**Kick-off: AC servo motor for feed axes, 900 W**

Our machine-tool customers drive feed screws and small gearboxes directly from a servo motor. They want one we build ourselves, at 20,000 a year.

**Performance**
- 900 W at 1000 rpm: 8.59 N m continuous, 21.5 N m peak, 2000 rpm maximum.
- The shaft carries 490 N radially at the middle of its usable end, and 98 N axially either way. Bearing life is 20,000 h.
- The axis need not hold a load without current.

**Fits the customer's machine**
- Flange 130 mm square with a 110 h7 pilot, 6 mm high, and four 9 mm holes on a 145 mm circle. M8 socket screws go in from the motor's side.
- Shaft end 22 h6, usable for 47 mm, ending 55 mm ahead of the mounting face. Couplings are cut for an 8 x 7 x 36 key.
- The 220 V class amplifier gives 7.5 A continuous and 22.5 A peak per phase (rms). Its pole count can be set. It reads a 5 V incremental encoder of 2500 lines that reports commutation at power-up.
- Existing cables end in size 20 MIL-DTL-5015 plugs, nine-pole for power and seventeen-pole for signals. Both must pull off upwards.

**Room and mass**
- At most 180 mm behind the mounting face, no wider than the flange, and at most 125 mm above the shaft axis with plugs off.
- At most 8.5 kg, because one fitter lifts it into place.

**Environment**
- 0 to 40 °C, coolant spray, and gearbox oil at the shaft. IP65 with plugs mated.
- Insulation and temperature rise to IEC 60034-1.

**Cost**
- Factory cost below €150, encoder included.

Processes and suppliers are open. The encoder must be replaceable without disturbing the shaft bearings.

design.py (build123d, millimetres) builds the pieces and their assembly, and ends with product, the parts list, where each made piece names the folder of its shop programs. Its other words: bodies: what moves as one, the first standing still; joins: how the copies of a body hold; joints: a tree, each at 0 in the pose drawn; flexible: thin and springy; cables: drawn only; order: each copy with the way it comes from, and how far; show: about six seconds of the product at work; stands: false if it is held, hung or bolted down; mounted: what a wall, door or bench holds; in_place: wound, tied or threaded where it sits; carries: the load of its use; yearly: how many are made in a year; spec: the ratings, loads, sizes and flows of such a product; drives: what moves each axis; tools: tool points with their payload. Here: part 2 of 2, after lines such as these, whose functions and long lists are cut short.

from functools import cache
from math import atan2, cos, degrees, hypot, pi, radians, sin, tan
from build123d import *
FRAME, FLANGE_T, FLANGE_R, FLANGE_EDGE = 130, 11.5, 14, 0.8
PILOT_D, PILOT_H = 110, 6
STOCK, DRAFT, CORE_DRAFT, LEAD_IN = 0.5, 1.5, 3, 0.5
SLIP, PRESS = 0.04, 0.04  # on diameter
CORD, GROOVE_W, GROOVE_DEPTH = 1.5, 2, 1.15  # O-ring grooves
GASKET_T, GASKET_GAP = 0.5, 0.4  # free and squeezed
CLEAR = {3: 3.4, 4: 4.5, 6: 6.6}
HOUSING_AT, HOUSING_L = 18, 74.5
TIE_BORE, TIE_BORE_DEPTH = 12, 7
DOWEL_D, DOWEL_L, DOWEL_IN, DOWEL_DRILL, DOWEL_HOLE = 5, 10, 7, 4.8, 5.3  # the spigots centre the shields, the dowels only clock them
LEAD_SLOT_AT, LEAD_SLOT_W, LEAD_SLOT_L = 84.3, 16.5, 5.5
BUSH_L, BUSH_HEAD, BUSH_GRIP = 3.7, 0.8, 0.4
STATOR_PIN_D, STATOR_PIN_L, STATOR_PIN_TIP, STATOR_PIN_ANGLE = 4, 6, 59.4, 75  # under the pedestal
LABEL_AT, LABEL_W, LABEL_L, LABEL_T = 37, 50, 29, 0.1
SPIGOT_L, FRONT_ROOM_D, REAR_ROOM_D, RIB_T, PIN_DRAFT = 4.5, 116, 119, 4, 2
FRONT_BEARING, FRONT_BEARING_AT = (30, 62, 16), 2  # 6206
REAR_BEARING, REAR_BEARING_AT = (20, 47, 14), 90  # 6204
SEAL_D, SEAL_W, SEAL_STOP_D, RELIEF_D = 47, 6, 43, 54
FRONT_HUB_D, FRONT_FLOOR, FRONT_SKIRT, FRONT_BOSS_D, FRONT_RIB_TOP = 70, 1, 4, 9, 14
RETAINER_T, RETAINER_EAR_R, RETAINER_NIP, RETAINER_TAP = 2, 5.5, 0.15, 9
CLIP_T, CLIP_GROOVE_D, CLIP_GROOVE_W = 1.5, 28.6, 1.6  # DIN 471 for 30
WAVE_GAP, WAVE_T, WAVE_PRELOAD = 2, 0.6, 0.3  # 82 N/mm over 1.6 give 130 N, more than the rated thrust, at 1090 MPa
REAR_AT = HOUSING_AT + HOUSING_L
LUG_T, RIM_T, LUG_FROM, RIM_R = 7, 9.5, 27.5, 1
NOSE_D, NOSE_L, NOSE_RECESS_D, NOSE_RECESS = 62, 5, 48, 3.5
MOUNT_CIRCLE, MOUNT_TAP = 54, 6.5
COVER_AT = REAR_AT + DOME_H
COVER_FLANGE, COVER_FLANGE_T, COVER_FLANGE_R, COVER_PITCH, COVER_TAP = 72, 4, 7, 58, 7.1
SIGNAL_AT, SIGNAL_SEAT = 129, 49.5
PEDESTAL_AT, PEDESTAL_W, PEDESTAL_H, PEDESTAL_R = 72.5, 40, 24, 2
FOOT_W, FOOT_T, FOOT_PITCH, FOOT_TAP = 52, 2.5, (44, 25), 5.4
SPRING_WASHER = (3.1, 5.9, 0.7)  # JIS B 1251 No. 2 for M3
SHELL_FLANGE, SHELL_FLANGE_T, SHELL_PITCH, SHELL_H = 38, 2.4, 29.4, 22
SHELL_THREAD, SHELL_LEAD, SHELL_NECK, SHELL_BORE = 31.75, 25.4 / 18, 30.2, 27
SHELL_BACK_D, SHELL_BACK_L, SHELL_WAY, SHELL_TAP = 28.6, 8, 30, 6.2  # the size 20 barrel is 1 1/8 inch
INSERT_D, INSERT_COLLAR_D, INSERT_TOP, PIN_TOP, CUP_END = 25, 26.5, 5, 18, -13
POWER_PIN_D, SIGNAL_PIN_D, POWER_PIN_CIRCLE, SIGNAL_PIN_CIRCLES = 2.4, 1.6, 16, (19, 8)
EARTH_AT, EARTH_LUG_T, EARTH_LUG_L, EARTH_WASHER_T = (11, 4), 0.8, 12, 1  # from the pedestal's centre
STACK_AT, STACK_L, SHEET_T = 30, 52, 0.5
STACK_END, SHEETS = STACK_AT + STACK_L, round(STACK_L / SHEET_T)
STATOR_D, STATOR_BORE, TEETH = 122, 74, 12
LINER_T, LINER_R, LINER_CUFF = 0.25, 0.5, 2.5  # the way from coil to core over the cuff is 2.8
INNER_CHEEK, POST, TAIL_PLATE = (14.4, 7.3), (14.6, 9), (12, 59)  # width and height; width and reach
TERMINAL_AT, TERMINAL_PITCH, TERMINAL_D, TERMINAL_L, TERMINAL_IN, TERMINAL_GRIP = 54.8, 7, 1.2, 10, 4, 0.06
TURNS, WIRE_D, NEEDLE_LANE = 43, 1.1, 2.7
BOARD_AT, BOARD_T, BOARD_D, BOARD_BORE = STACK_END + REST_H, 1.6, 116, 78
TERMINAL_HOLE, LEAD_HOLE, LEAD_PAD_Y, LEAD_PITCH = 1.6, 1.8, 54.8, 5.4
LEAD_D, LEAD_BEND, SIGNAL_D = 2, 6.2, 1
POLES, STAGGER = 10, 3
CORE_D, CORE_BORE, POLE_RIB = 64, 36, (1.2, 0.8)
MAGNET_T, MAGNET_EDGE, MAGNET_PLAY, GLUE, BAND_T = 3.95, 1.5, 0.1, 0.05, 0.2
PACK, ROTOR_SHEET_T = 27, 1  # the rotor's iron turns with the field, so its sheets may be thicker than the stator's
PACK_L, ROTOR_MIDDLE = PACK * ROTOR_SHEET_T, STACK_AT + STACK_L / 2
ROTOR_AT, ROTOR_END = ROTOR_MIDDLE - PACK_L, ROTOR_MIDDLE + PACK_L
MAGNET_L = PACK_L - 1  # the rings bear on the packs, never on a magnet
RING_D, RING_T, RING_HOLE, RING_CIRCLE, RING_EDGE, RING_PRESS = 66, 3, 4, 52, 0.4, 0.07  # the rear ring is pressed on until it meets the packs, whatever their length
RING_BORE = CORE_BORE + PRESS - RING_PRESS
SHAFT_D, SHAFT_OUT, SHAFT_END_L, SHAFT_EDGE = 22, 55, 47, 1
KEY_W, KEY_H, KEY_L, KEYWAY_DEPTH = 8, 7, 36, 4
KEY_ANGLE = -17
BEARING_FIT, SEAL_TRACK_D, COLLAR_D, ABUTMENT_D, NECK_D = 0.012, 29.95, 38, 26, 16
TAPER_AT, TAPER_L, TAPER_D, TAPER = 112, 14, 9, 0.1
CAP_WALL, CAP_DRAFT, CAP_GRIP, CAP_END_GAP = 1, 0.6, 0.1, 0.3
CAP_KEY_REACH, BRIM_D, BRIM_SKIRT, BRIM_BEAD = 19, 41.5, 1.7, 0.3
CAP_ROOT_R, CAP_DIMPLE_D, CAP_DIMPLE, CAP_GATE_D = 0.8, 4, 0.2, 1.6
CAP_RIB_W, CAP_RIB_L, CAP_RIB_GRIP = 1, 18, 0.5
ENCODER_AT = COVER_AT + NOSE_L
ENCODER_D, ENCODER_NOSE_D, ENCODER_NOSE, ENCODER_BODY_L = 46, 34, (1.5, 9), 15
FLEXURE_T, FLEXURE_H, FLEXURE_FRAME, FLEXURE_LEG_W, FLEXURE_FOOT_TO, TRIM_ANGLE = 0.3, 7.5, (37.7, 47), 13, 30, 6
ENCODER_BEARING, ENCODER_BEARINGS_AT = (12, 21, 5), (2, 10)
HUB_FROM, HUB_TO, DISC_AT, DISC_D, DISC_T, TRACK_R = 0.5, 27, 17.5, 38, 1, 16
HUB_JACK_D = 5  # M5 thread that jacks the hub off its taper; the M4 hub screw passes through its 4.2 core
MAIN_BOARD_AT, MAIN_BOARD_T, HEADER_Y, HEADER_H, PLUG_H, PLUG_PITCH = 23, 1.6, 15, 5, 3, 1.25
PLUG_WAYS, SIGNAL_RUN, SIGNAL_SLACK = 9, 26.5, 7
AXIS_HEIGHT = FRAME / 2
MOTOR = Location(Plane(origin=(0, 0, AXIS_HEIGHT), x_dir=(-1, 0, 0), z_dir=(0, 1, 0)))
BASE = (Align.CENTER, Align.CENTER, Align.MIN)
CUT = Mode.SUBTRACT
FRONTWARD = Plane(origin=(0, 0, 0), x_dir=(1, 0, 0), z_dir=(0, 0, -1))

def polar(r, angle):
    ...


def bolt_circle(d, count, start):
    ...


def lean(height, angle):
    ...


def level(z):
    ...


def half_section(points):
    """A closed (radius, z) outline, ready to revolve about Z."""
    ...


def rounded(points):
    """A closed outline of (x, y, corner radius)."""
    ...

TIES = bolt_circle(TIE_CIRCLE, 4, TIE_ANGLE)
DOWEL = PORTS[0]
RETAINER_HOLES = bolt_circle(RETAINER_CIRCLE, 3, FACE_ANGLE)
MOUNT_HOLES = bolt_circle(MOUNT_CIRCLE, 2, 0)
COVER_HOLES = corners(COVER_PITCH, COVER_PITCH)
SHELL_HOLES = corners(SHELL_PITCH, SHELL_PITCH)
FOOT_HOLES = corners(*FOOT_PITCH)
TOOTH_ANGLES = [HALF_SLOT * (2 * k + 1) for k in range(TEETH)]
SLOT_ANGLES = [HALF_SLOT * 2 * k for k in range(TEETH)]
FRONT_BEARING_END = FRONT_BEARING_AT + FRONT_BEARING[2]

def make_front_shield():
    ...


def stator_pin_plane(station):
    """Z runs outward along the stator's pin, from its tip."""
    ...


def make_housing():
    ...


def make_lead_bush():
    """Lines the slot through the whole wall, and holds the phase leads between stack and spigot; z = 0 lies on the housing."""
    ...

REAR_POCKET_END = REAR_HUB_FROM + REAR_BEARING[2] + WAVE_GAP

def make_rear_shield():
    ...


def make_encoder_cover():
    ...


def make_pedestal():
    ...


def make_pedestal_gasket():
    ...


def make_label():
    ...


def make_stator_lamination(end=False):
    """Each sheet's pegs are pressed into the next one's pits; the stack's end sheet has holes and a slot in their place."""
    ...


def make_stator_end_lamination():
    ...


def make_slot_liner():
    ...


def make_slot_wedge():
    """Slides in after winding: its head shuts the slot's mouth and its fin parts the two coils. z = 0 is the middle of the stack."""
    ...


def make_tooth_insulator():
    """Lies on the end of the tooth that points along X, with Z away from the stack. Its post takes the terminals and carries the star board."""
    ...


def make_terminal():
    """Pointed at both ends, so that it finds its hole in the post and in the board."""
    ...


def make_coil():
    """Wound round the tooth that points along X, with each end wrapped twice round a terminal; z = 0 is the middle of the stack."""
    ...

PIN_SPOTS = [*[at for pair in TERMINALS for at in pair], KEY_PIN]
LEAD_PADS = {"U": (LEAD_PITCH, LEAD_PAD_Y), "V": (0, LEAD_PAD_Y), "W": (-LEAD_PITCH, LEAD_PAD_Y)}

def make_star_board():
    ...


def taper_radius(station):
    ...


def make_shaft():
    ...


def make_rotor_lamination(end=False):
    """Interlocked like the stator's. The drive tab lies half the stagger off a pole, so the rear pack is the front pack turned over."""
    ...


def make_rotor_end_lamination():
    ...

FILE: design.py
def magnet_section():
    """Crowned, so that its edges are under two fifths as thick as its middle; it lies on the pole along X."""
    inner = CORE_D / 2 + GLUE
    half = 180 / POLES - degrees((POLE_RIB[0] / 2 + MAGNET_PLAY) / inner)
    with BuildSketch() as section:
        with BuildLine():
            ThreePointArc(polar(inner, -half), (inner, 0), polar(inner, half))
            Line(polar(inner, half), polar(inner + MAGNET_EDGE, half))
            ThreePointArc(polar(inner + MAGNET_EDGE, half), (inner + MAGNET_T, 0), polar(inner + MAGNET_EDGE, -half))
            Line(polar(inner + MAGNET_EDGE, -half), polar(inner, -half))
        make_face()
    return section.sketch


def make_magnet():
    with BuildPart() as magnet:
        extrude(magnet_section(), amount=MAGNET_L, dir=(0, 0, 1))
    return magnet.part


def make_magnet_band():
    """Tape and its resin, which fills the valleys between the magnets of one row."""
    with BuildPart() as band:
        with BuildSketch():
            Circle(CORE_D / 2 + GLUE + MAGNET_T + BAND_T)
            Circle(CORE_D / 2 + GLUE + MAGNET_EDGE + 0.5, mode=CUT)
            with PolarLocations(0, POLES):
                add(magnet_section(), mode=CUT)
        extrude(amount=MAGNET_L)
    return band.part


def make_balance_ring():
    """Its holes take the balancing weights."""
    bore, edge = RING_BORE / 2, RING_EDGE
    with BuildPart() as ring:
        revolve(half_section([(bore + edge, 0), (RING_D / 2, 0), (RING_D / 2, RING_T), (bore, RING_T), (bore, edge)]), Axis.Z)
        with PolarLocations(RING_CIRCLE / 2, POLES):
            Cylinder(RING_HOLE / 2, RING_T, align=BASE, mode=CUT)
    return ring.part


def make_bearing_retainer():
    with BuildPart() as retainer:
        with BuildSketch() as outline:
            Circle(FRONT_HUB_D / 2)
            with Locations(*RETAINER_HOLES):
                Circle(RETAINER_EAR_R)
            fillet([v for v in outline.vertices() if abs(hypot(v.X, v.Y) - FRONT_HUB_D / 2) < 0.01 and abs(v.Y) > 1], 2)
            Circle(RELIEF_D / 2, mode=CUT)
            with Locations(*RETAINER_HOLES):
                Circle(CLEAR[4] / 2, mode=CUT)
        extrude(amount=RETAINER_T)
    return retainer.part


CAP_DEPTH = SHAFT_END_L + CAP_END_GAP


def cap_finger(wall):
    """The room for shaft and key, with that much wall round it."""
    r, length, grow = (SHAFT_D - CAP_GRIP) / 2 + wall, CAP_DEPTH + wall, lean(CAP_DEPTH + wall, CAP_DRAFT)
    with BuildPart() as finger:
        with BuildSketch(FRONTWARD):
            RectangleRounded(CAP_KEY_REACH - CAP_WALL + wall + grow, KEY_W + 2 * (wall + grow) - 0.1, 0.7 + wall / 2, align=(Align.MIN, Align.CENTER))
        extrude(amount=length, taper=CAP_DRAFT)
        revolve(Plane.XZ * rounded([(0, 0, 0), (r + grow, 0, 0), (r, -length, wall / 2), (0, -length, 0)]), Axis.Z)
    return finger.part


def make_shaft_cap():
    """z = 0 bears on the shaft's shoulder; the key pocket points along X."""
    brim, bead = BRIM_D / 2, -CAP_WALL - BRIM_BEAD
    with BuildPart() as cap:
        add(cap_finger(CAP_WALL))
        revolve(half_section([(0, -CAP_WALL), (brim - CAP_WALL, -CAP_WALL), (brim - CAP_WALL + 0.2, bead), (brim - 0.1, bead), (brim, BRIM_SKIRT),
                              (brim - CAP_WALL + 0.1, BRIM_SKIRT), (brim - CAP_WALL, 0), (0, 0)]), Axis.Z)
        fillet([e for e in cap.edges().filter_by_position(Axis.Z, -CAP_WALL, -CAP_WALL).filter_by(GeomType.CIRCLE) if SHAFT_D / 2 < e.radius < CAP_KEY_REACH], CAP_ROOT_R)
        with Locations((0, 0, -CAP_DEPTH - CAP_WALL)):
            Cone(CAP_DIMPLE_D / 2, CAP_DIMPLE_D / 3, CAP_DIMPLE, align=BASE, mode=CUT)
            Cylinder(CAP_GATE_D / 2, CAP_DIMPLE, align=BASE)  # the gate's stub stays in its dimple
        add(cap_finger(0), mode=CUT)
        crest, root = (SHAFT_D - CAP_RIB_GRIP) / 2, (SHAFT_D + CAP_WALL) / 2
        rib = half_section([(crest, -CAP_DEPTH), (root, -CAP_DEPTH), (root, CAP_RIB_L + 4 - CAP_DEPTH), (crest, CAP_RIB_L - CAP_DEPTH)])
        with PolarLocations(0, 3, 60):
            add(extrude(rib, amount=CAP_RIB_W / 2, both=True, mode=Mode.PRIVATE))
    return cap.part


# ---------------------------------------------------------------- Bought parts
def shank(d, length):
    return [(0, -length), (0.39 * d, -length), (d / 2, 0.12 * d - length), (d / 2, 0)]


def make_cap_screw(d, length):
    """ISO 4762."""
    head, key = {3: (5.5, 2.5), 4: (7, 3), 6: (10, 5)}[d]
    with BuildPart() as screw:
        revolve(half_section([*shank(d, length), (head / 2, 0), (head / 2, 0.9 * d), (0.45 * head, d), (0, d)]), Axis.Z)
        with BuildSketch(level(d)):
            RegularPolygon(key / 2, 6, major_radius=False)
        extrude(amount=-0.55 * d, mode=CUT)
    return screw.part


def make_pan_screw(d, length):
    """ISO 7045."""
    head, height = {3: (5.6, 2.4), 4: (8, 3.1)}[d]
    with BuildPart() as screw:
        revolve(Plane.XZ * rounded([*[(*p, 0) for p in shank(d, length)], (head / 2, 0, 0), (head / 2, height, height / 2), (0, height, 0)]), Axis.Z)
        with BuildSketch(level(height)):
            Rectangle(d, d / 4)
            Rectangle(d / 4, d)
        extrude(amount=-0.6 * height, mode=CUT)
    return screw.part


def make_button_screw(length):
    """ISO 7380 M4."""
    with BuildPart() as screw:
        revolve(half_section([*shank(4, length), (3.8, 0), (3.8, 0.4), (3.3, 1.1), (2.5, 1.8), (1.6, 2.2), (0, 2.2)]), Axis.Z)
        with BuildSketch(level(2.2)):
            RegularPolygon(2.5 / 2, 6, major_radius=False)
        extrude(amount=-1.3, mode=CUT)
    return screw.part


def make_ring(bore, outside, width):
    with BuildPart() as ring:
        Cylinder(outside / 2, width, align=BASE)
        Cylinder(bore / 2, width, align=BASE, mode=CUT)
    return ring.part


def make_spring_washer():
    """Pressed flat."""
    bore, outside, thickness = SPRING_WASHER
    with BuildPart() as washer:
        add(make_ring(bore, outside, thickness))
        Box(outside, 0.3, thickness, align=(Align.MIN, Align.CENTER, Align.MIN), mode=CUT)
    return washer.part


def make_dowel(d, length):
    """ISO 2338."""
    with BuildPart() as dowel:
        Cylinder(d / 2, length, align=BASE)
        chamfer(dowel.edges().filter_by(GeomType.CIRCLE), 0.4)
    return dowel.part


def make_inner_ring(bore, outside, width):
    """With its eight balls."""
    r, land, ball = bore / 2, bore / 2 + 0.16 * (outside - bore), 0.145 * (outside - bore)
    with BuildPart() as ring:
        revolve(half_section([(r + 1, 0), (land, 0), (land, width), (r + 1, width), (r, width - 1), (r, 1)]), Axis.Z)
        with Locations((0, 0, width / 2)):
            with PolarLocations((bore + outside) / 4, 8, 22.5):
                Sphere(ball)
    return ring.part


def make_outer_ring(bore, outside, width):
    """With its raceway and both seals."""
    r, lip, land, ball = outside / 2, bore / 2 + 0.16 * (outside - bore) + 0.05, outside / 2 - 0.16 * (outside - bore), 0.145 * (outside - bore)
    with BuildPart() as ring:
        revolve(half_section([(land, 0), (r - 1, 0), (r, 1), (r, width - 1), (r - 1, width), (land, width), (land, width - 0.3), (lip, width - 0.3),
                              (lip, width - 1.3), (land, width - 1.3), (land, 1.3), (lip, 1.3), (lip, 0.3), (land, 0.3)]), Axis.Z)
        with Locations((0, 0, width / 2)):
            Torus((bore + outside) / 4, ball + 0.03, mode=CUT)
    return ring.part


def make_o_ring(bore):
    with BuildPart() as ring:
        Torus((bore + CORD) / 2, CORD / 2)
    return ring.part


def make_oil_seal():
    """The lip and its spring face the gearbox."""
    r, lip = SEAL_D / 2 + 0.1, SEAL_TRACK_D / 2 - 0.05
    with BuildPart() as seal:
        revolve(half_section([(r - 2.4, 0), (r - 0.3, 0), (r, 0.3), (r, SEAL_W - 0.6), (r - 0.6, SEAL_W), (lip + 0.1, SEAL_W), (lip + 1, SEAL_W - 1.5), (lip, 1.8),
                              (lip + 0.8, 0.7), (lip + 3, 0.7), (lip + 3, 1.2), (lip + 2, 1.4), (lip + 2, 3), (lip + 3, SEAL_W - 1.4), (r - 2, SEAL_W - 1.4)]), Axis.Z)
    return seal.part


def make_seal_spring():
    with BuildPart() as spring:
        Torus(SEAL_TRACK_D / 2 + 2.7, 0.75)
    return spring.part


def make_circlip(groove_d, thickness):
    """DIN 471, as it sits in its groove."""
    r = groove_d / 2
    with BuildPart() as clip:
        with BuildSketch():
            with Locations((0, -0.7)):
                Circle(r + 2.8)
            with Locations((-3.4, r + 2.2), (3.4, r + 2.2)):
                Circle(2.4)
                Circle(1, mode=CUT)
            Circle(r, mode=CUT)
            Rectangle(2, FRAME, align=(Align.CENTER, Align.MIN), mode=CUT)
        extrude(amount=thickness)
    return clip.part


def make_wave_washer():
    """Three waves."""
    height = WAVE_GAP + WAVE_PRELOAD - WAVE_T
    with BuildPart() as washer:
        rims = [Edge.make_spline([(*polar(r, a), height * (1 + cos(radians(3 * a))) / 2) for a in range(0, 360, 10)], periodic=True) for r in (19.5, REAR_BEARING[1] / 2 - 0.3)]
        add(Solid.extrude(Face.make_surface_from_curves(*rims), (0, 0, WAVE_T)))
    return washer.part


def make_key():
    with BuildPart() as key:
        with BuildSketch(Plane.YZ):
            SlotOverall(2 * KEY_L, KEY_W, rotation=90)
            split(bisect_by=Plane.XZ, keep=Keep.BOTTOM)
        extrude(amount=KEY_H)
        chamfer(key.faces().sort_by(Axis.X)[-1].edges(), 0.3)
    return key.part


def make_receptacle_shell():
    """z = 0 is the flange's underside."""
    neck, crest, first = SHELL_NECK / 2, SHELL_THREAD / 2, SHELL_FLANGE_T + 2
    thread = [p for k in range(11) for p in ((neck, first + k * SHELL_LEAD), (crest, first + (k + 0.4) * SHELL_LEAD), (crest, first + (k + 0.5) * SHELL_LEAD), (neck, first + (k + 0.9) * SHELL_LEAD))]
    with BuildPart() as shell:
        with BuildSketch():
            RectangleRounded(SHELL_FLANGE, SHELL_FLANGE, 4)
            with Locations(*SHELL_HOLES):
                Circle(3.2 / 2, mode=CUT)
        extrude(amount=SHELL_FLANGE_T)
        revolve(half_section([(0, -SHELL_BACK_L), (SHELL_BACK_D / 2 - LEAD_IN, -SHELL_BACK_L), (SHELL_BACK_D / 2, LEAD_IN - SHELL_BACK_L), (SHELL_BACK_D / 2, 1), (crest - 0.2, 1), (crest - 0.2, first - 0.4),
                              *thread, (neck, SHELL_H - 0.4), (neck - 0.4, SHELL_H), (0, SHELL_H)]), Axis.Z)
        revolve(half_section([(0, -SHELL_BACK_L), (INSERT_D / 2, -SHELL_BACK_L), (INSERT_D / 2, INSERT_TOP), (SHELL_BORE / 2, INSERT_TOP), (SHELL_BORE / 2, SHELL_H), (0, SHELL_H)]), Axis.Z, mode=CUT)
        Cylinder(INSERT_COLLAR_D / 2, SHELL_FLANGE_T, align=BASE, mode=CUT)
        with Locations((0, SHELL_BORE / 2 - 0.4, INSERT_TOP)):
            Box(2.2, 2, SHELL_H - INSERT_TOP - 2, align=BASE)  # polarising key
    return shell.part


POWER_PINS = {**dict(zip("BCDEFGHA", bolt_circle(POWER_PIN_CIRCLE, 8, 0)[:1] + bolt_circle(POWER_PIN_CIRCLE, 8, 0)[:0:-1])), "I": (0, 0)}
SIGNAL_PINS = dict(zip("ABCDEFGHJKLMNPRST", bolt_circle(SIGNAL_PIN_CIRCLES[0], 12, 15) + bolt_circle(SIGNAL_PIN_CIRCLES[1], 5, 90)))


def make_insert(pins, d):
    """Its collar sits in the shell's groove."""
    with BuildPart() as insert:
        with Locations((0, 0, -SHELL_BACK_L)):
            Cylinder((INSERT_D + PRESS) / 2, SHELL_BACK_L + INSERT_TOP, align=BASE)
        Cylinder(INSERT_COLLAR_D / 2, SHELL_FLANGE_T, align=BASE)
        with Locations(*pins.values()):
            Hole(d / 2)
    return insert.part


def make_contact(d):
    """A pin with a solder cup at its foot."""
    cup = d / 2 + 0.3
    with BuildPart() as contact:
        revolve(half_section([(0, CUP_END + 3), (cup - 0.3, CUP_END + 3), (cup - 0.3, CUP_END), (cup, CUP_END), (cup, -SHELL_BACK_L), (d / 2, -SHELL_BACK_L),
                              (d / 2, PIN_TOP - d / 3), (d / 4, PIN_TOP), (0, PIN_TOP)]), Axis.Z)
    return contact.part


def make_receptacle_gasket():
    with BuildPart() as gasket:
        with BuildSketch():
            RectangleRounded(SHELL_FLANGE, SHELL_FLANGE, 4)
            Circle(SHELL_WAY / 2, mode=CUT)
            with Locations(*SHELL_HOLES):
                Circle(CLEAR[3] / 2, mode=CUT)
        extrude(amount=GASKET_T)
    return gasket.part


LUG_BARREL_D, LUG_AXIS = 3.6, 2


def make_earth_lug():
    with BuildPart() as lug:
        with BuildSketch():
            Circle(4)
            Rectangle(EARTH_LUG_L - 3, 3, align=(Align.MAX, Align.CENTER))
            Circle(4.3 / 2, mode=CUT)
        extrude(amount=EARTH_LUG_T)
        with Locations(Location((-EARTH_LUG_L, 0, LUG_AXIS), (0, 90, 0))):
            Cylinder(LUG_BARREL_D / 2, 6, align=BASE)
            Cylinder(LEAD_D / 2 + 0.1, 6, align=BASE, mode=CUT)
    return lug.part


def make_encoder_mount():
    """A frame on two pairs of bent leaves. One pair yields along X and the other along Y, about 150 N/mm, and the frame along the axis;
    both pairs are stiff against turning. The slots in the feet trim the encoder's angle."""
    inside, outside, t = FLEXURE_FRAME[0] / 2, FLEXURE_FRAME[1] / 2, FLEXURE_T
    tab_at, tab_to = ENCODER_NOSE[0] - t, ENCODER_BEARING[1] / 2 + 1
    with BuildPart() as mount:
        with BuildSketch(level(FLEXURE_H - t)):
            RegularPolygon(outside, 8, major_radius=False, rotation=22.5)
            RegularPolygon(inside, 8, major_radius=False, rotation=22.5, mode=CUT)
        extrude(amount=t)
        with PolarLocations(outside - t / 2, 2):
            Box(t, FLEXURE_LEG_W, FLEXURE_H, align=BASE)
        with BuildSketch():
            Circle(FLEXURE_FOOT_TO)
            Rectangle(FRAME, FLEXURE_LEG_W, mode=Mode.INTERSECT)
            Rectangle(2 * (outside - t), FRAME, mode=CUT)
            for side in (0, 180):
                SlotArc(Edge.make_circle(MOUNT_CIRCLE / 2, start_angle=side - TRIM_ANGLE, end_angle=side + TRIM_ANGLE), CLEAR[3], mode=CUT)
        extrude(amount=t)
        with Locations((0, 0, tab_at)):
            with PolarLocations(inside + t, 2, 90):
                Box(t, FLEXURE_LEG_W, FLEXURE_H - tab_at, align=(Align.MAX, Align.CENTER, Align.MIN))
                Box(inside + t - tab_to, FLEXURE_LEG_W, t, align=(Align.MAX, Align.CENTER, Align.MIN))
    return mount.part


def make_encoder_body():
    r, nose, seat, stop = ENCODER_D / 2, ENCODER_NOSE_D / 2, ENCODER_BEARING[1] / 2, ENCODER_BEARING[1] / 2 - 1
    (front, step), stop_from, stop_to = ENCODER_NOSE, ENCODER_BEARINGS_AT[0] + ENCODER_BEARING[2], ENCODER_BEARINGS_AT[1]
    with BuildPart() as body:
        revolve(half_section([(seat, front), (nose, front), (nose, step), (r, step), (r, ENCODER_BODY_L), (seat, ENCODER_BODY_L),
                              (seat, stop_to), (stop, stop_to), (stop, stop_from), (seat, stop_from)]), Axis.Z)
    return body.part


def make_encoder_hub():
    r, socket = ENCODER_BEARING[0] / 2 - 0.02, TAPER_AT + TAPER_L + 1 - ENCODER_AT
    with BuildPart() as hub:
        revolve(half_section([(taper_radius(ENCODER_AT + HUB_FROM), HUB_FROM), (r, HUB_FROM), (r, DISC_AT - 1.5), (10, DISC_AT - 1.5), (10, DISC_AT), (r, DISC_AT), (r, HUB_TO - LEAD_IN),
                              (r - LEAD_IN, HUB_TO), (HUB_JACK_D / 2, HUB_TO), (HUB_JACK_D / 2, socket), (taper_radius(ENCODER_AT + socket), socket)]), Axis.Z)
    return hub.part


def make_detector_board():
    with BuildPart() as board:
        with Locations((0, -TRACK_R, 0)):
            Box(14, 9, 1, align=BASE)
            Box(6, 4, DISC_AT - ENCODER_BODY_L - 0.3, align=BASE)
    return board.part


EMITTER_D, EMITTER_AT = 4.7, DISC_AT + DISC_T + 1


def make_dust_ring():
    r = ENCODER_D / 2
    with BuildPart() as ring:
        with Locations((0, 0, ENCODER_BODY_L)):
            Cylinder(r, MAIN_BOARD_AT - ENCODER_BODY_L, align=BASE)
            Cylinder(r - 1, MAIN_BOARD_AT - ENCODER_BODY_L, align=BASE, mode=CUT)
        with BuildSketch(level(EMITTER_AT)):
            with Locations((0, 0.7 - r)):
                Rectangle(9, r - TRACK_R + 3.5, align=(Align.CENTER, Align.MIN))
            with Locations((0, -TRACK_R)):
                Circle(EMITTER_D / 2, mode=CUT)
        extrude(amount=MAIN_BOARD_AT - EMITTER_AT)
    return ring.part


def make_emitter():
    with BuildPart() as emitter:
        Cylinder(EMITTER_D / 2, MAIN_BOARD_AT - EMITTER_AT, align=BASE)
        fillet(emitter.edges().group_by(Axis.Z)[0], 1.5)
    return emitter.part


def make_encoder_board():
    with BuildPart() as board:
        with BuildSketch():
            Circle(ENCODER_D / 2)
            Circle(ENCODER_BEARING[0] / 2 + 1, mode=CUT)
        extrude(amount=MAIN_BOARD_T)
    return board.part


def make_block(length, width, height):
    with BuildPart() as block:
        Box(length, width, height, align=BASE)
    return block.part


PLUG_W = (PLUG_WAYS + 1) * PLUG_PITCH


def make_header():
    with BuildPart() as header:
        Box(PLUG_W + 2, 5, HEADER_H, align=BASE)
        with Locations((0, 0, 1)):
            Box(PLUG_W, 3, HEADER_H, align=BASE, mode=CUT)
            Box(3, 3, HEADER_H, align=(Align.CENTER, Align.MIN, Align.MIN), mode=CUT)
    return header.part


def make_plug():
    with BuildPart() as plug:
        Box(PLUG_W - 0.1, 2.9, HEADER_H + PLUG_H - 1, align=BASE)
        Box(2.9, 2.5, HEADER_H + PLUG_H - 1, align=(Align.CENTER, Align.MIN, Align.MIN))  # key
    return plug.part


# ---------------------------------------------------------------- Places
def station(z, turn=0, at=(0, 0), flip=False):
    """A place on or beside the axis; flipped, the piece's Z points forward."""
    return MOTOR * Pos(*at, z) * Rot(0, 0, turn) * Rot(180 * flip, 0, 0)


def spot(x, y, z):
    return [round(v, 2) for v in (MOTOR * Pos(x, y, z)).position]


PEDESTAL_Z = FRAME + GASKET_GAP
POWER_SHELL = Pos(0, PEDESTAL_AT, PEDESTAL_Z + PEDESTAL_H + GASKET_GAP)
SIGNAL_SHELL = Pos(0, SIGNAL_AT, AXIS_HEIGHT + SIGNAL_SEAT + GASKET_GAP)
SHELLS = (POWER_SHELL, SIGNAL_SHELL)
EARTH = Pos(EARTH_AT[0], PEDESTAL_AT + EARTH_AT[1], FRAME) * Rot(0, 0, 90)
SQUEEZED = Pos(0, 0, -(GASKET_T + GASKET_GAP) / 2)
POLE_ANGLES = [KEY_ANGLE + 360 * k / POLES for k in range(POLES)]
BOARD_TOP = ENCODER_AT + MAIN_BOARD_AT + MAIN_BOARD_T
FRONT_O_RING, SHIELD_O_RING, COVER_O_RING = 118.5, 121.5, 59.5
WASHER_SEATS = [*[Pos(x, PEDESTAL_AT + y, PEDESTAL_Z + FOOT_T) for x, y in FOOT_HOLES], *[place * Pos(x, y, SHELL_FLANGE_T) for place in SHELLS for x, y in SHELL_HOLES]]
SCREW_SEATS = [seat * Pos(0, 0, SPRING_WASHER[2]) for seat in WASHER_SEATS]

if __name__ == "__main__":
    stator_lamination, rotor_lamination, band = make_stator_lamination(), make_rotor_lamination(), make_magnet_band()
    liner, insulator, coil, magnet, balance_ring = make_slot_liner(), make_tooth_insulator(), make_coil(), make_magnet(), make_balance_ring()
    front_screw, rear_screw, cover_screw = make_cap_screw(6, 25), make_cap_screw(6, 20), make_cap_screw(4, 10)
    foot_screw, mount_screw, shell_screw, retainer_screw = make_cap_screw(3, 8), make_cap_screw(3, 6), make_pan_screw(3, 8), make_button_screw(10)
    rotor_end_lamination, wedge, terminal = make_rotor_end_lamination(), make_slot_wedge(), make_terminal()
    dowel, spring_washer, shell, shell_gasket = make_dowel(DOWEL_D, DOWEL_L), make_spring_washer(), make_receptacle_shell(), make_receptacle_gasket()
    power_pin, signal_pin, encoder_bearing = make_contact(POWER_PIN_D), make_contact(SIGNAL_PIN_D), make_ring(*ENCODER_BEARING)

    assembly = Compound(children=[
        station(HOUSING_AT) * make_housing(),  # Housing-1
        station(0) * make_front_shield(),  # Front shield-1
        station(REAR_AT) * make_rear_shield(),  # Rear shield-1
        station(COVER_AT) * make_encoder_cover(),  # Encoder cover-1
        Pos(0, PEDESTAL_AT, PEDESTAL_Z) * make_pedestal(),  # Pedestal-1
        Pos(0, PEDESTAL_AT, PEDESTAL_Z) * SQUEEZED * make_pedestal_gasket(),  # Pedestal gasket-1
        Pos(0, LEAD_SLOT_AT, FRAME) * make_lead_bush(),  # Lead bush-1
        Pos(0, LABEL_AT, FRAME) * make_label(),  # Rating label-1
        *[station(STACK_AT + k * SHEET_T) * stator_lamination for k in range(SHEETS - 1)],  # Stator lamination
        station(STACK_END - SHEET_T) * make_stator_end_lamination(),  # Stator end lamination-1
        *[station(STACK_AT - LINER_CUFF, angle) * liner for angle in SLOT_ANGLES],  # Slot liner
        *[station(z, angle, flip=z == STACK_AT) * insulator for z in (STACK_AT, STACK_END) for angle in TOOTH_ANGLES],  # Tooth insulator
        *[station(STACK_END + POST[1] - TERMINAL_IN, at=at) * terminal for at in PIN_SPOTS],  # Terminal pin
        *[station(STACK_AT + STACK_L / 2, angle) * coil for angle in TOOTH_ANGLES],  # Coil
        *[station(STACK_AT + STACK_L / 2, angle) * wedge for angle in SLOT_ANGLES],  # Slot wedge
        station(BOARD_AT) * make_star_board(),  # Star board-1
        station(0, KEY_ANGLE) * make_shaft(),  # Shaft-1
        *[station(ROTOR_AT + k * ROTOR_SHEET_T, KEY_ANGLE) * rotor_lamination for k in range(PACK - 1)],  # Rotor lamination
        *[station(ROTOR_END - k * ROTOR_SHEET_T, KEY_ANGLE, flip=True) * rotor_lamination for k in range(PACK - 1)],  # Rotor lamination
        *[station(ROTOR_MIDDLE + side * ROTOR_SHEET_T, KEY_ANGLE, flip=side > 0) * rotor_end_lamination for side in (-1, 1)],  # Rotor end lamination
        *[station(ROTOR_MIDDLE + (row - 1) * MAGNET_L, angle + (0.5 - row) * STAGGER) * magnet for row in (0, 1) for angle in POLE_ANGLES],  # Magnet
        *[station(ROTOR_MIDDLE + (row - 1) * MAGNET_L, KEY_ANGLE + (0.5 - row) * STAGGER) * band for row in (0, 1)],  # Magnet band
        *[station(z, KEY_ANGLE) * balance_ring for z in (ROTOR_AT - RING_T, ROTOR_END)],  # Balance ring
        station(-SHAFT_OUT, KEY_ANGLE) * Pos(SHAFT_D / 2 - KEYWAY_DEPTH, 0, 0) * make_key(),  # Key-1
        station(SHAFT_END_L - SHAFT_OUT, KEY_ANGLE) * make_shaft_cap(),  # Shaft cap-1
        station(FRONT_BEARING_AT) * make_inner_ring(*FRONT_BEARING),  # Front bearing inner-1
        station(FRONT_BEARING_AT) * make_outer_ring(*FRONT_BEARING),  # Front bearing outer-1
        station(REAR_BEARING_AT) * make_inner_ring(*REAR_BEARING),  # Rear bearing inner-1
        station(REAR_BEARING_AT) * make_outer_ring(*REAR_BEARING),  # Rear bearing outer-1
        station(FRONT_BEARING_END) * make_bearing_retainer(),  # Bearing retainer-1
        *[station(FRONT_BEARING_END + RETAINER_T, at=hole) * retainer_screw for hole in RETAINER_HOLES],  # Retainer screw
        station(FRONT_BEARING_AT - CLIP_T) * make_circlip(CLIP_GROOVE_D, CLIP_T),  # Circlip-1
        station(REAR_AT + REAR_POCKET_END, flip=True) * make_wave_washer(),  # Wave washer-1
        station(-PILOT_H) * make_oil_seal(),  # Oil seal-1
        station(2.2 - PILOT_H) * make_seal_spring(),  # Seal spring-1
        station(HOUSING_AT + SPIGOT_L / 2) * make_o_ring(FRONT_O_RING),  # Front O-ring-1
        station(REAR_AT - SPIGOT_L / 2) * make_o_ring(SHIELD_O_RING),  # Shield O-ring-1
        station(COVER_AT + NOSE_L / 2) * make_o_ring(COVER_O_RING),  # Cover O-ring-1
        *[station(z, at=DOWEL) * dowel for z in (HOUSING_AT + DOWEL_IN - DOWEL_L, REAR_AT - DOWEL_IN)],  # Dowel
        MOTOR * stator_pin_plane(PEDESTAL_AT).location * make_dowel(STATOR_PIN_D, STATOR_PIN_L),  # Stator pin-1
        *[station(TIE_BORE_DEPTH, 30, hole, flip=True) * front_screw for hole in TIES],  # Front screw
        *[station(REAR_AT + LUG_T, at=hole) * rear_screw for hole in TIES],  # Rear screw
        *[station(COVER_AT + COVER_FLANGE_T, at=hole) * cover_screw for hole in COVER_HOLES],  # Cover screw
        *[seat * spring_washer for seat in WASHER_SEATS],  # Spring washer
        *[seat * foot_screw for seat in SCREW_SEATS[:4]],  # Pedestal screw
        POWER_SHELL * shell,  # Power receptacle-1
        POWER_SHELL * make_insert(POWER_PINS, POWER_PIN_D),  # Power insert-1
        *[POWER_SHELL * Pos(*pin) * power_pin for pin in POWER_PINS.values()],  # Power pin
        SIGNAL_SHELL * shell,  # Signal receptacle-1
        SIGNAL_SHELL * make_insert(SIGNAL_PINS, SIGNAL_PIN_D),  # Signal insert-1
        *[SIGNAL_SHELL * Pos(*pin) * signal_pin for pin in SIGNAL_PINS.values()],  # Signal pin
        *[place * SQUEEZED * shell_gasket for place in SHELLS],  # Receptacle gasket
        *[seat * shell_screw for seat in SCREW_SEATS[4:]],  # Receptacle screw
        EARTH * make_earth_lug(),  # Earth lug-1
        EARTH * Pos(0, 0, EARTH_LUG_T) * make_ring(4.3, 8, EARTH_WASHER_T),  # Earth washer-1
        EARTH * Pos(0, 0, EARTH_LUG_T + EARTH_WASHER_T) * make_pan_screw(4, 6),  # Earth screw-1
        station(ENCODER_AT) * make_encoder_body(),  # Encoder body-1
        station(ENCODER_AT) * make_encoder_mount(),  # Encoder mount-1
        *[station(ENCODER_AT + z) * encoder_bearing for z in ENCODER_BEARINGS_AT],  # Encoder bearing
        station(ENCODER_AT) * make_encoder_hub(),  # Encoder hub-1
        station(ENCODER_AT + DISC_AT) * make_ring(ENCODER_BEARING[0], DISC_D, DISC_T),  # Encoder disc-1
        station(ENCODER_AT + ENCODER_BODY_L) * make_detector_board(),  # Detector board-1
        station(ENCODER_AT) * make_dust_ring(),  # Dust ring-1
        station(ENCODER_AT + EMITTER_AT, at=(0, -TRACK_R)) * make_emitter(),  # Emitter-1
        station(ENCODER_AT + MAIN_BOARD_AT) * make_encoder_board(),  # Encoder board-1
        station(BOARD_TOP, 45, (5, -14)) * make_block(7, 7, 1.4),  # Signal chip-1
        station(BOARD_TOP, 90, (-14, 0)) * make_block(10, 4, 1.6),  # Line driver-1
        station(BOARD_TOP, at=(0, HEADER_Y)) * make_header(),  # Encoder header-1
        station(BOARD_TOP + 1, at=(0, HEADER_Y)) * make_plug(),  # Encoder plug-1
        *[station(ENCODER_AT + FLEXURE_T, at=hole) * mount_screw for hole in MOUNT_HOLES],  # Mount screw
        station(ENCODER_AT + HUB_TO) * make_cap_screw(4, 25),  # Hub screw-1
    ])


# ---------------------------------------------------------------- Wiring
def bend(centre, radius, start, end, steps):
    """Points and headings along an arc in the upright plane of the axis, as (station, height) pairs."""
    way = 1 if end > start else -1
    angles = [radians(start + (end - start) * k / steps) for k in range(steps + 1)]
    return [((centre[0] + radius * cos(a), centre[1] + radius * sin(a)), (-way * sin(a), way * cos(a))) for a in angles]


def wire(d, colour, points):
    return {"d": d, "finish": colour + " plastic", "through": [["stator", [round(v, 2) for v in at], [round(v, 3) for v in way]] for at, way in points]}


def cup(shell, pin):
    return tuple((shell * Pos(*pin, CUP_END + 1)).position), (0, 0, 1)


# The power leads lie in one turn round the pedestal's room, as points from the middle of its floor. Each is 80 to 90 long above the housing,
# so the receptacle is soldered 50 above the pedestal, and given a turn as it goes down
SERVICE_LOOPS = {"F": [(-11, 7.5, 11.5), (-11.5, -9.5, 10.5), (2.5, -12.5, 11.5), (7, -8, 8), (4, -2, 4.5), (-4, 0.5, 5.5)],
                 "I": [(-7, 11.5, 12), (-15, 0.5, 14.5), (-7, -9.5, 12.5), (10.5, -9.5, 14.5), (13.5, -4.5, 8), (6, 0, 5)],
                 "B": [(-0.5, 12.5, 12), (-9, 6.5, 15), (-10.5, -3.5, 15), (0.5, -15, 13.5), (7, -13.5, 6.5), (9, -5, 5.5)],
                 "E": [(5.5, -15, 2), (-8.5, -12, 3.5), (-10.5, 4.5, 9.5), (0, 10.5, 9), (5.5, 5, 3.5), (1.5, -3.5, 2.5)]}


def service_loop(start, pin):
    """Points and headings from that place round the pedestal into the pin's cup."""
    end = cup(POWER_SHELL, POWER_PINS[pin])
    path = [Vector(start), *[Vector(0, PEDESTAL_AT, FRAME) + Vector(p) for p in SERVICE_LOOPS[pin]], Vector(end[0])]
    return [(tuple(b), tuple(((b - a).normalized() + (c - b).normalized()).normalized())) for a, b, c in zip(path, path[1:], path[2:])] + [end]


def phase_lead(phase, pin, colour):
    """From the board's front face in one quarter turn up into the bush. Held at both ends, it stays 2 clear of the rear spigot."""
    x, pad, r = -LEAD_PADS[phase][0], AXIS_HEIGHT + LEAD_PAD_Y, LEAD_BEND
    inside = [((BOARD_AT, pad), (-1, 0)), *bend((LEAD_SLOT_AT + r, pad + r), r, -90, -180, 2), ((LEAD_SLOT_AT, FRAME + BUSH_HEAD / 2), (0, 1))]
    points = [((x, *at), (0, *way)) for at, way in inside]
    return wire(LEAD_D, colour, points + service_loop(points[-1][0], pin))


def earth_lead():
    barrel = tuple((EARTH * Pos(1 - EARTH_LUG_L, 0, LUG_AXIS)).position)
    return wire(LEAD_D, "green", [(barrel, (0, -1, 0)), *service_loop(barrel, "E")])


def signal_wire(way, pin, colour):
    """From the plug over the encoder and up into the chimney; its loop lets the cover come back far enough to unplug it."""
    x, loop, plug = (way - PLUG_WAYS // 2) * PLUG_PITCH, (SIGNAL_RUN - HEADER_Y) / 2, BOARD_TOP + HEADER_H + PLUG_H
    over = [((plug, AXIS_HEIGHT + HEADER_Y), (1, 0)), *bend((plug + SIGNAL_SLACK, AXIS_HEIGHT + HEADER_Y + loop), loop, -90, 90, 2)]
    last = ((x, SIGNAL_AT + SIGNAL_PINS[pin][1] + 7, AXIS_HEIGHT + SIGNAL_RUN), (0, -1, 0))
    return wire(SIGNAL_D, colour, [((x, *at), (0, *heading)) for at, heading in over] + [last, cup(SIGNAL_SHELL, SIGNAL_PINS[pin])])


def copies(name, count, first=1):
    return [f"{name}-{k}" for k in range(first, first + count)]


def put(names, way, travel):
    return {"put": [names] if isinstance(names, str) else names, "from": way, "travel": travel}


def put_with_washers(screws, first_washer, travel):
    """Four screws from above, each with its captive washer."""
    name = f"{screws[0]} set"
    return [{"group": name, "steps": [put(screws, UP, 10), put(copies("Spring washer", 4, first_washer), DOWN, 10)]}, put(f"@{name}", UP, travel)]


def made(folder, material, finish):
    return {"folder": folder, "material": material, "finish": finish}


def bought(name, finish, grams, **more):
    return {"bought": name, "finish": finish, "grams": grams, **more}


def standard(name, finish="blackened steel"):
    return {"bought": name, "finish": finish}


FORWARD, REARWARD, UP, DOWN = [0, -1, 0], [0, 1, 0], [0, 0, 1], [0, 0, -1]
BLACK = "#232325 paint"
ENCODER = "optical incremental encoder, 2500 lines, with U/V/W commutation tracks for 10 poles that it sends at power-up, 5 V 0.2 A, line driver, 1:10 taper hub with M5 jacking thread, with spring mount"
POWER_RECEPTACLE = "receptacle MS3102A20-18P, 9 pins, 500 V 23 A"
SIGNAL_RECEPTACLE = "receptacle MS3102A20-29P, 17 pins"
OIL_SEAL = "oil seal TC 30x47x6 FKM"
STATOR_SHEETS = [*copies("Stator lamination", SHEETS - 1), "Stator end lamination-1"]
ROTOR_PACKS = [[*copies("Rotor lamination", PACK - 1, 1 + row * (PACK - 1)), f"Rotor end lamination-{row + 1}"] for row in (0, 1)]
ROTOR_SHEETS = [sheet for pack in ROTOR_PACKS for sheet in pack]
COILS, LINERS, INSULATORS, MAGNETS = copies("Coil", TEETH), copies("Slot liner", TEETH), copies("Tooth insulator", 2 * TEETH), copies("Magnet", 2 * POLES)
BANDS, WEDGES, PINS = copies("Magnet band", 2), copies("Slot wedge", TEETH), copies("Terminal pin", len(PIN_SPOTS))
PIN_TEETH = [*[k // 2 for k in range(2 * TEETH)], TOOTH_ANGLES.index(STATOR_PIN_ANGLE)]
ENCODER_FIXED = ["Encoder body-1", "Encoder mount-1", *copies("Encoder bearing", 2), "Detector board-1", "Dust ring-1", "Emitter-1", "Encoder board-1", "Signal chip-1", "Line driver-1", "Encoder header-1"]
ENCODER_TURNING = ["Encoder hub-1", "Encoder disc-1"]
KEY_WAY, STATOR_PIN_WAY = ([round(v, 4) for v in (-cos(radians(a)), 0, sin(radians(a)))] for a in (KEY_ANGLE, STATOR_PIN_ANGLE))

product = {
    "name": "AC servo motor, 130 mm flange, 900 W",
    "yearly": 20000,
    "pieces": {
        "Housing": made("housing", "aluminium 6063-T6", BLACK),
        "Front shield": made("front_shield", "aluminium A380", BLACK),  # mounting face and pilot rim are bare metal
        "Rear shield": made("rear_shield", "aluminium A380", BLACK),
        "Encoder cover": made("encoder_cover", "aluminium A380", BLACK),
        "Pedestal": made("pedestal", "aluminium A380", BLACK),
        "Pedestal gasket": made("pedestal_gasket", "rubber NBR", "black rubber"),
        "Lead bush": made("lead_bush", "rubber NBR", "black rubber"),
        "Rating label": made("rating_label", "PET", "#dcdce4 plastic"),
        # the stator's strip is bought annealed and insulated; the rotor's iron carries a steady flux, so plain sheet does there
        "Stator lamination": made("stator_lamination", "electrical steel M400-50A", "steel"),
        "Stator end lamination": made("stator_end_lamination", "electrical steel M400-50A", "steel"),
        "Rotor lamination": made("rotor_lamination", "steel DC01", "steel"),
        "Rotor end lamination": made("rotor_end_lamination", "steel DC01", "steel"),
        "Slot wedge": made("slot_wedge", "PBT-GF30 V0", "#d8cfb4 plastic"),
        "Tooth insulator": made("tooth_insulator", "PBT-GF30 V0", "black plastic"),
        "Star board": made("star_board", "FR4", "green plastic"),
        "Shaft": made("shaft", "steel C45", "steel"),
        "Balance ring": made("balance_ring", "brass C260", "brass"),
        "Bearing retainer": made("bearing_retainer", "steel DC01", "zinc steel"),
        "Shaft cap": {**made("shaft_cap", "LDPE", "#1496e1 plastic"), "flexible": True},
        # 41 V per 1000 rpm and 0.48 ohm a phase; 7.5 A give 8.7 N m warm, with 115 W of copper loss and a winding near 130 C
        "Coil": bought(f"enamelled copper winding wire {WIRE_D} mm grade 2, class 180, {TURNS} turns, 6.7 m", "copper", 58, material="copper"),
        "Slot liner": bought("slot insulation, aramid-polyester-aramid laminate NMN 0.25 mm, class F 155 C, creased", "#f0ead8 plastic", 0.9),
        "Terminal pin": bought(f"knurled solder terminal pin {TERMINAL_D}x{TERMINAL_L}, tinned copper", "tin", 0.1, material="copper"),
        "Magnet": bought("sintered NdFeB arc magnet N42SH, nickel plated", "nickel", 12),
        "Magnet band": bought("resin-impregnated glass banding tape 0.2 mm", "#d9c98a plastic", 9),
        "Key": bought("parallel key DIN 6885 AB 8x7x36", "steel", 15, material="steel C45"),
        "Front bearing inner": bought("deep-groove ball bearing 6206-2RS 30x62x16", "steel", 90),
        "Front bearing outer": bought("deep-groove ball bearing 6206-2RS 30x62x16", "steel", 110),
        "Rear bearing inner": bought("deep-groove ball bearing 6204-2RS 20x47x14", "steel", 46),
        "Rear bearing outer": bought("deep-groove ball bearing 6204-2RS 20x47x14", "steel", 60),
        "Circlip": bought("circlip DIN 471 30x1.5", "blackened steel", 3, material="spring steel", flexible=True),
        "Wave washer": bought(f"wave spring washer for a 47 mm bearing, {WAVE_T} mm strip, 3 waves, 3.6 mm free, 130 N at 2 mm", "blackened steel", 2.3, material="spring steel", flexible=True),
        "Oil seal": bought(OIL_SEAL, "#4a302c rubber", 10, material="rubber FKM"),
        "Seal spring": bought(OIL_SEAL, "steel", 1),
        # the O-rings go in greased
        "Front O-ring": standard(f"ORING {FRONT_O_RING}x{CORD}", "black rubber"),
        "Shield O-ring": standard(f"ORING {SHIELD_O_RING}x{CORD}", "black rubber"),
        "Cover O-ring": standard(f"ORING {COVER_O_RING}x{CORD}", "black rubber"),
        "Dowel": standard("ISO2338 5x10", "steel"),
        "Stator pin": standard(f"ISO2338 {STATOR_PIN_D}x{STATOR_PIN_L}", "steel"),
        # every screw goes in with medium thread locker
        "Front screw": standard("ISO4762 M6x25"),
        "Rear screw": standard("ISO4762 M6x20"),
        "Cover screw": standard("ISO4762 M4x10"),
        "Pedestal screw": standard("ISO4762 M3x8"),
        "Receptacle screw": standard("ISO7045 M3x8"),
        "Spring washer": bought("spring lock washer JIS B 1251 No. 2 M3, captive on its screw", "blackened steel", 0.1, material="spring steel"),
        "Retainer screw": standard("ISO7380 M4x10"),
        "Mount screw": standard("ISO4762 M3x6"),
        "Hub screw": standard("ISO4762 M4x25"),  # the taper carries the torque
        "Earth screw": standard("ISO7045 M4x6", "zinc steel"),
        "Earth washer": bought("serrated lock washer DIN 6798 A 4.3", "zinc steel", 0.2),
        "Earth lug": bought("ring terminal M4 for 1.5 mm2, tinned", "tin", 0.7, material="copper"),
        "Power receptacle": bought(POWER_RECEPTACLE, BLACK, 24),
        "Power insert": bought(POWER_RECEPTACLE, "black plastic", 8),
        "Power pin": bought(POWER_RECEPTACLE, "gold", 1.2),  # U, V and W are size 12, the other six size 16
        "Signal receptacle": bought(SIGNAL_RECEPTACLE, BLACK, 24),
        "Signal insert": bought(SIGNAL_RECEPTACLE, "black plastic", 8),
        "Signal pin": bought(SIGNAL_RECEPTACLE, "gold", 0.6),
        "Receptacle gasket": bought("flange gasket for a size 20 receptacle, 0.5 mm NBR", "black rubber", 0.5, material="rubber NBR"),
        "Encoder body": bought(ENCODER, "aluminium", 33),
        "Encoder mount": bought(ENCODER, "stainless steel", 2),
        "Encoder bearing": bought(ENCODER, "steel", 6),
        "Encoder hub": bought(ENCODER, "stainless steel", 19),
        "Encoder disc": bought(ENCODER, "clear", 2.5, material="glass"),
        "Detector board": bought(ENCODER, "green plastic", 0.4),
        "Dust ring": bought(ENCODER, "black plastic", 2),
        "Emitter": bought(ENCODER, "#b03030 plastic", 0.3),
        "Encoder board": bought(ENCODER, "green plastic", 5),
        "Signal chip": bought(ENCODER, "black plastic", 0.2),
        "Line driver": bought(ENCODER, "black plastic", 0.2),
        "Encoder header": bought(ENCODER, "black plastic", 0.4),
        "Encoder plug": bought(f"keyed crimp plug, {PLUG_WAYS} ways, {PLUG_PITCH} mm pitch", "white plastic", 0.3),
    },
    "bodies": {
        "stator": ["Housing-1"],
        "rotor": ["Shaft-1", *ROTOR_SHEETS, *MAGNETS, *BANDS, *copies("Balance ring", 2), "Key-1", "Shaft cap-1", "Front bearing inner-1", "Rear bearing inner-1",
                  "Circlip-1", *ENCODER_TURNING, "Hub screw-1"],
    },
    "joins": [
        *[[a, b, "press"] for pack in (STATOR_SHEETS, *ROTOR_PACKS) for a, b in zip(pack, pack[1:])],  # interlocked by their pegs
        *[[sheet, "Housing-1", "press"] for sheet in STATOR_SHEETS],  # the housing is shrunk on hot
        *[[insulator, STATOR_SHEETS[-(k >= TEETH)], "glue"] for k, insulator in enumerate(INSULATORS)],  # impregnating varnish
        *[[COILS[k % TEETH], insulator, "tie"] for k, insulator in enumerate(INSULATORS)],
        *[[liner, coil, "glue"] for liner, coil in zip(LINERS, COILS)],  # impregnating varnish
        *[[wedge, coil, "glue"] for wedge, coil in zip(WEDGES, COILS)],  # impregnating varnish
        *[[pin, INSULATORS[TEETH + tooth], "press"] for pin, tooth in zip(PINS, PIN_TEETH)],
        *[[pin, other, "solder"] for pin, tooth in zip(PINS[:-1], PIN_TEETH) for other in (COILS[tooth], "Star board-1")],
        *[[sheet, "Shaft-1", "press"] for sheet in ROTOR_SHEETS],
        *[[ring, "Shaft-1", "press"] for ring in copies("Balance ring", 2)],
        *[[magnet, ROTOR_PACKS[k // POLES][PACK // 2], "glue"] for k, magnet in enumerate(MAGNETS)],  # glued along its whole pack
        *[[BANDS[k // POLES], magnet, "glue"] for k, magnet in enumerate(MAGNETS)],  # the tape's resin
        *[[name, "Shaft-1", "press"] for name in ("Key-1", "Shaft cap-1", "Front bearing inner-1", "Rear bearing inner-1")],
        ["Circlip-1", "Shaft-1", "snap"],
        ["Oil seal-1", "Front shield-1", "press"],
        *[[name, "Housing-1", "press"] for name in (*copies("Dowel", 2), "Stator pin-1", "Lead bush-1")],
        # the receptacles come with insert and pins locked in
        *[[f"{kind} insert-1", f"{kind} receptacle-1", "press"] for kind in ("Power", "Signal")],
        *[[pin, f"{kind} insert-1", "press"] for kind, pins in (("Power", POWER_PINS), ("Signal", SIGNAL_PINS)) for pin in copies(f"{kind} pin", len(pins))],
        ["Encoder plug-1", "Encoder header-1", "press"],  # held by its contacts and a friction lock
        ["Rating label-1", "Housing-1", "glue"],
    ],
    "joints": [{"name": "shaft", "type": "hinge", "on": "stator", "moves": "rotor", "at": spot(0, 0, FRONT_BEARING_AT + FRONT_BEARING[2] / 2), "axis": FORWARD}],
    "drives": [{"joint": "shaft", "by": ["Coil-1", "Magnet-1"], "rated": 8.59, "peak": 21.5, "speed": 12000, "brake": False}],
    "tools": [{"on": "Shaft-1", "at": spot(0, 0, SHAFT_END_L / 2 - SHAFT_OUT), "payload_kg": 50}],  # the permitted radial load of 490 N
    # Power: three phases from the amplifier, 220 V class, 7.5 A rated and 22.5 A peak, on pins F (U), I (V) and B (W);
    #   1.5 mm2 FEP leads reach the star board, which puts four coils in series in each phase. Pin E earths the housing.
    #   The lug's seat, the spigots and the screw seats are masked from the paint, so they earth shields, cover, pedestal and shells.
    # Encoder: 5 V, 0.2 A from the amplifier on pins S and R; A, B and Z return as pairs on A/B, C/D and F/G, in AWG 26; pin L is the screen.
    #   It is the wire-saving kind: at power-up the same three pairs first send the commutation tracks U, V and W, which tell the amplifier where the poles stand.
    # There is no brake, fan or other sensor. Fuses, overload trip and the stop button's contactor belong to the amplifier's cabinet.
    "cables": [
        phase_lead("U", "F", "red"), phase_lead("V", "I", "white"), phase_lead("W", "B", "black"), earth_lead(),
        *[signal_wire(way, pin, colour) for way, (pin, colour) in enumerate(zip("GFDRSCLBA", ("orange", "orange", "white", "blue", "brown", "white", "grey", "black", "black")))],
    ],
    "order": [
        put("Housing-1", UP, 10),
        put("Dowel-1", FORWARD, 15), put("Dowel-2", REARWARD, 15), put("Stator pin-1", STATOR_PIN_WAY, 12),
        {"group": "wound stator", "steps": [
            *[put(sheet, REARWARD, 5) for sheet in STATOR_SHEETS],  # in the die
            put(LINERS, REARWARD, 60), put(INSULATORS[:TEETH], FORWARD, 10), put(INSULATORS[TEETH:], REARWARD, 10), put(PINS, REARWARD, 10),
            {"put": COILS, "in_place": "wound"},
            put(WEDGES, REARWARD, 70)]},  # then it is dipped in class F varnish and baked
        put("@wound stator", REARWARD, 80),
        put("Star board-1", REARWARD, 10), put("Lead bush-1", UP, 10),  # the board's three leads go out through the open slot first
        {"group": "rotor and front shield", "steps": [
            put("Shaft-1", UP, 10), put("Balance ring-1", REARWARD, 105),
            {"group": "front pack", "steps": [put(sheet, REARWARD, 5) for sheet in ROTOR_PACKS[0]]},
            put("@front pack", REARWARD, 105), put(MAGNETS[:POLES], REARWARD, 105),
            {"group": "rear pack", "steps": [put(sheet, FORWARD, 5) for sheet in ROTOR_PACKS[1]]},
            put("@rear pack", REARWARD, 75), put(MAGNETS[POLES:], REARWARD, 75), put("Balance ring-2", REARWARD, 50),
            *[{"put": [band], "in_place": "wound"} for band in BANDS],
            put(["Rear bearing inner-1", "Rear bearing outer-1"], REARWARD, 40),
            {"group": "front shield", "steps": [
                put("Front shield-1", UP, 10), put(["Front bearing inner-1", "Front bearing outer-1"], REARWARD, 25), put("Bearing retainer-1", REARWARD, 10),
                put(copies("Retainer screw", 3), REARWARD, 20), put("Front O-ring-1", REARWARD, 10)]},
            put("@front shield", FORWARD, 85), put("Circlip-1", FORWARD, 60), put(["Oil seal-1", "Seal spring-1"], FORWARD, 60)]},
        put("@rotor and front shield", FORWARD, 130), put(copies("Front screw", 4), FORWARD, 35),
        {"group": "rear shield", "steps": [
            put("Rear shield-1", UP, 10), put("Wave washer-1", FORWARD, 20), put("Shield O-ring-1", FORWARD, 10), put("Cover O-ring-1", REARWARD, 10)]},
        put("@rear shield", REARWARD, 45), put(copies("Rear screw", 4), REARWARD, 30),
        put("Earth lug-1", UP, 10), put("Earth washer-1", UP, 10), put("Earth screw-1", UP, 10),
        put("Pedestal gasket-1", UP, 10), put("Pedestal-1", UP, 15), *put_with_washers(copies("Pedestal screw", 4), 1, 35),
        put("Receptacle gasket-1", UP, 10), put(["Power receptacle-1", "Power insert-1", *copies("Power pin", len(POWER_PINS))], UP, 50),
        *put_with_washers(copies("Receptacle screw", 4), 5, 30),
        # Phasing: direct current from U to V holds the rotor; the hub is turned on its taper until Z and the rising edge of track U meet it,
        # and is clamped; the mount's slots trim the rest to 0.2 degrees.
        put(ENCODER_FIXED + ENCODER_TURNING, REARWARD, 20), put("Hub screw-1", REARWARD, 30), put(copies("Mount screw", len(MOUNT_HOLES)), REARWARD, 35),
        {"group": "encoder cover", "steps": [  # the harness is soldered to the receptacle beforehand
            put("Encoder cover-1", UP, 10), put("Receptacle gasket-2", UP, 10), put(["Signal receptacle-1", "Signal insert-1", *copies("Signal pin", len(SIGNAL_PINS))], UP, 30),
            *put_with_washers(copies("Receptacle screw", 4, 5), 9, 30)]},
        put("Encoder plug-1", REARWARD, 10), put("@encoder cover", REARWARD, 45), put(copies("Cover screw", 4), REARWARD, 65),
        put("Key-1", KEY_WAY, 10), put("Shaft cap-1", FORWARD, 55), put("Rating label-1", UP, 10),
    ],
    "show": [{"move": {"shaft": 90}, "seconds": 0.7}, {"move": {"shaft": 180}, "seconds": 0.7}, {"move": {"shaft": -180}, "seconds": 1.4},
             {"move": {"shaft": 720}, "seconds": 2.2, "steady": True}, {"move": {"shaft": 360}, "seconds": 1}],
    "carries": [{"on": ["Shaft-1"], "newtons": 490}],
    "stands": False,
    "mounted": ["Front shield-1"],
    "spec": {"size": [130, 220, 177], "grams": 7500, "volts": 220, "watts": 900, "ip": 65,
             "mates": [["Front shield-1", "PCD 145"]],
             "loads": [{"on": "Shaft-1", "newtons": 98, "way": REARWARD, "at": spot(0, 0, -SHAFT_OUT)}, {"joint": "shaft", "newton_metres": 21.5}]},
}
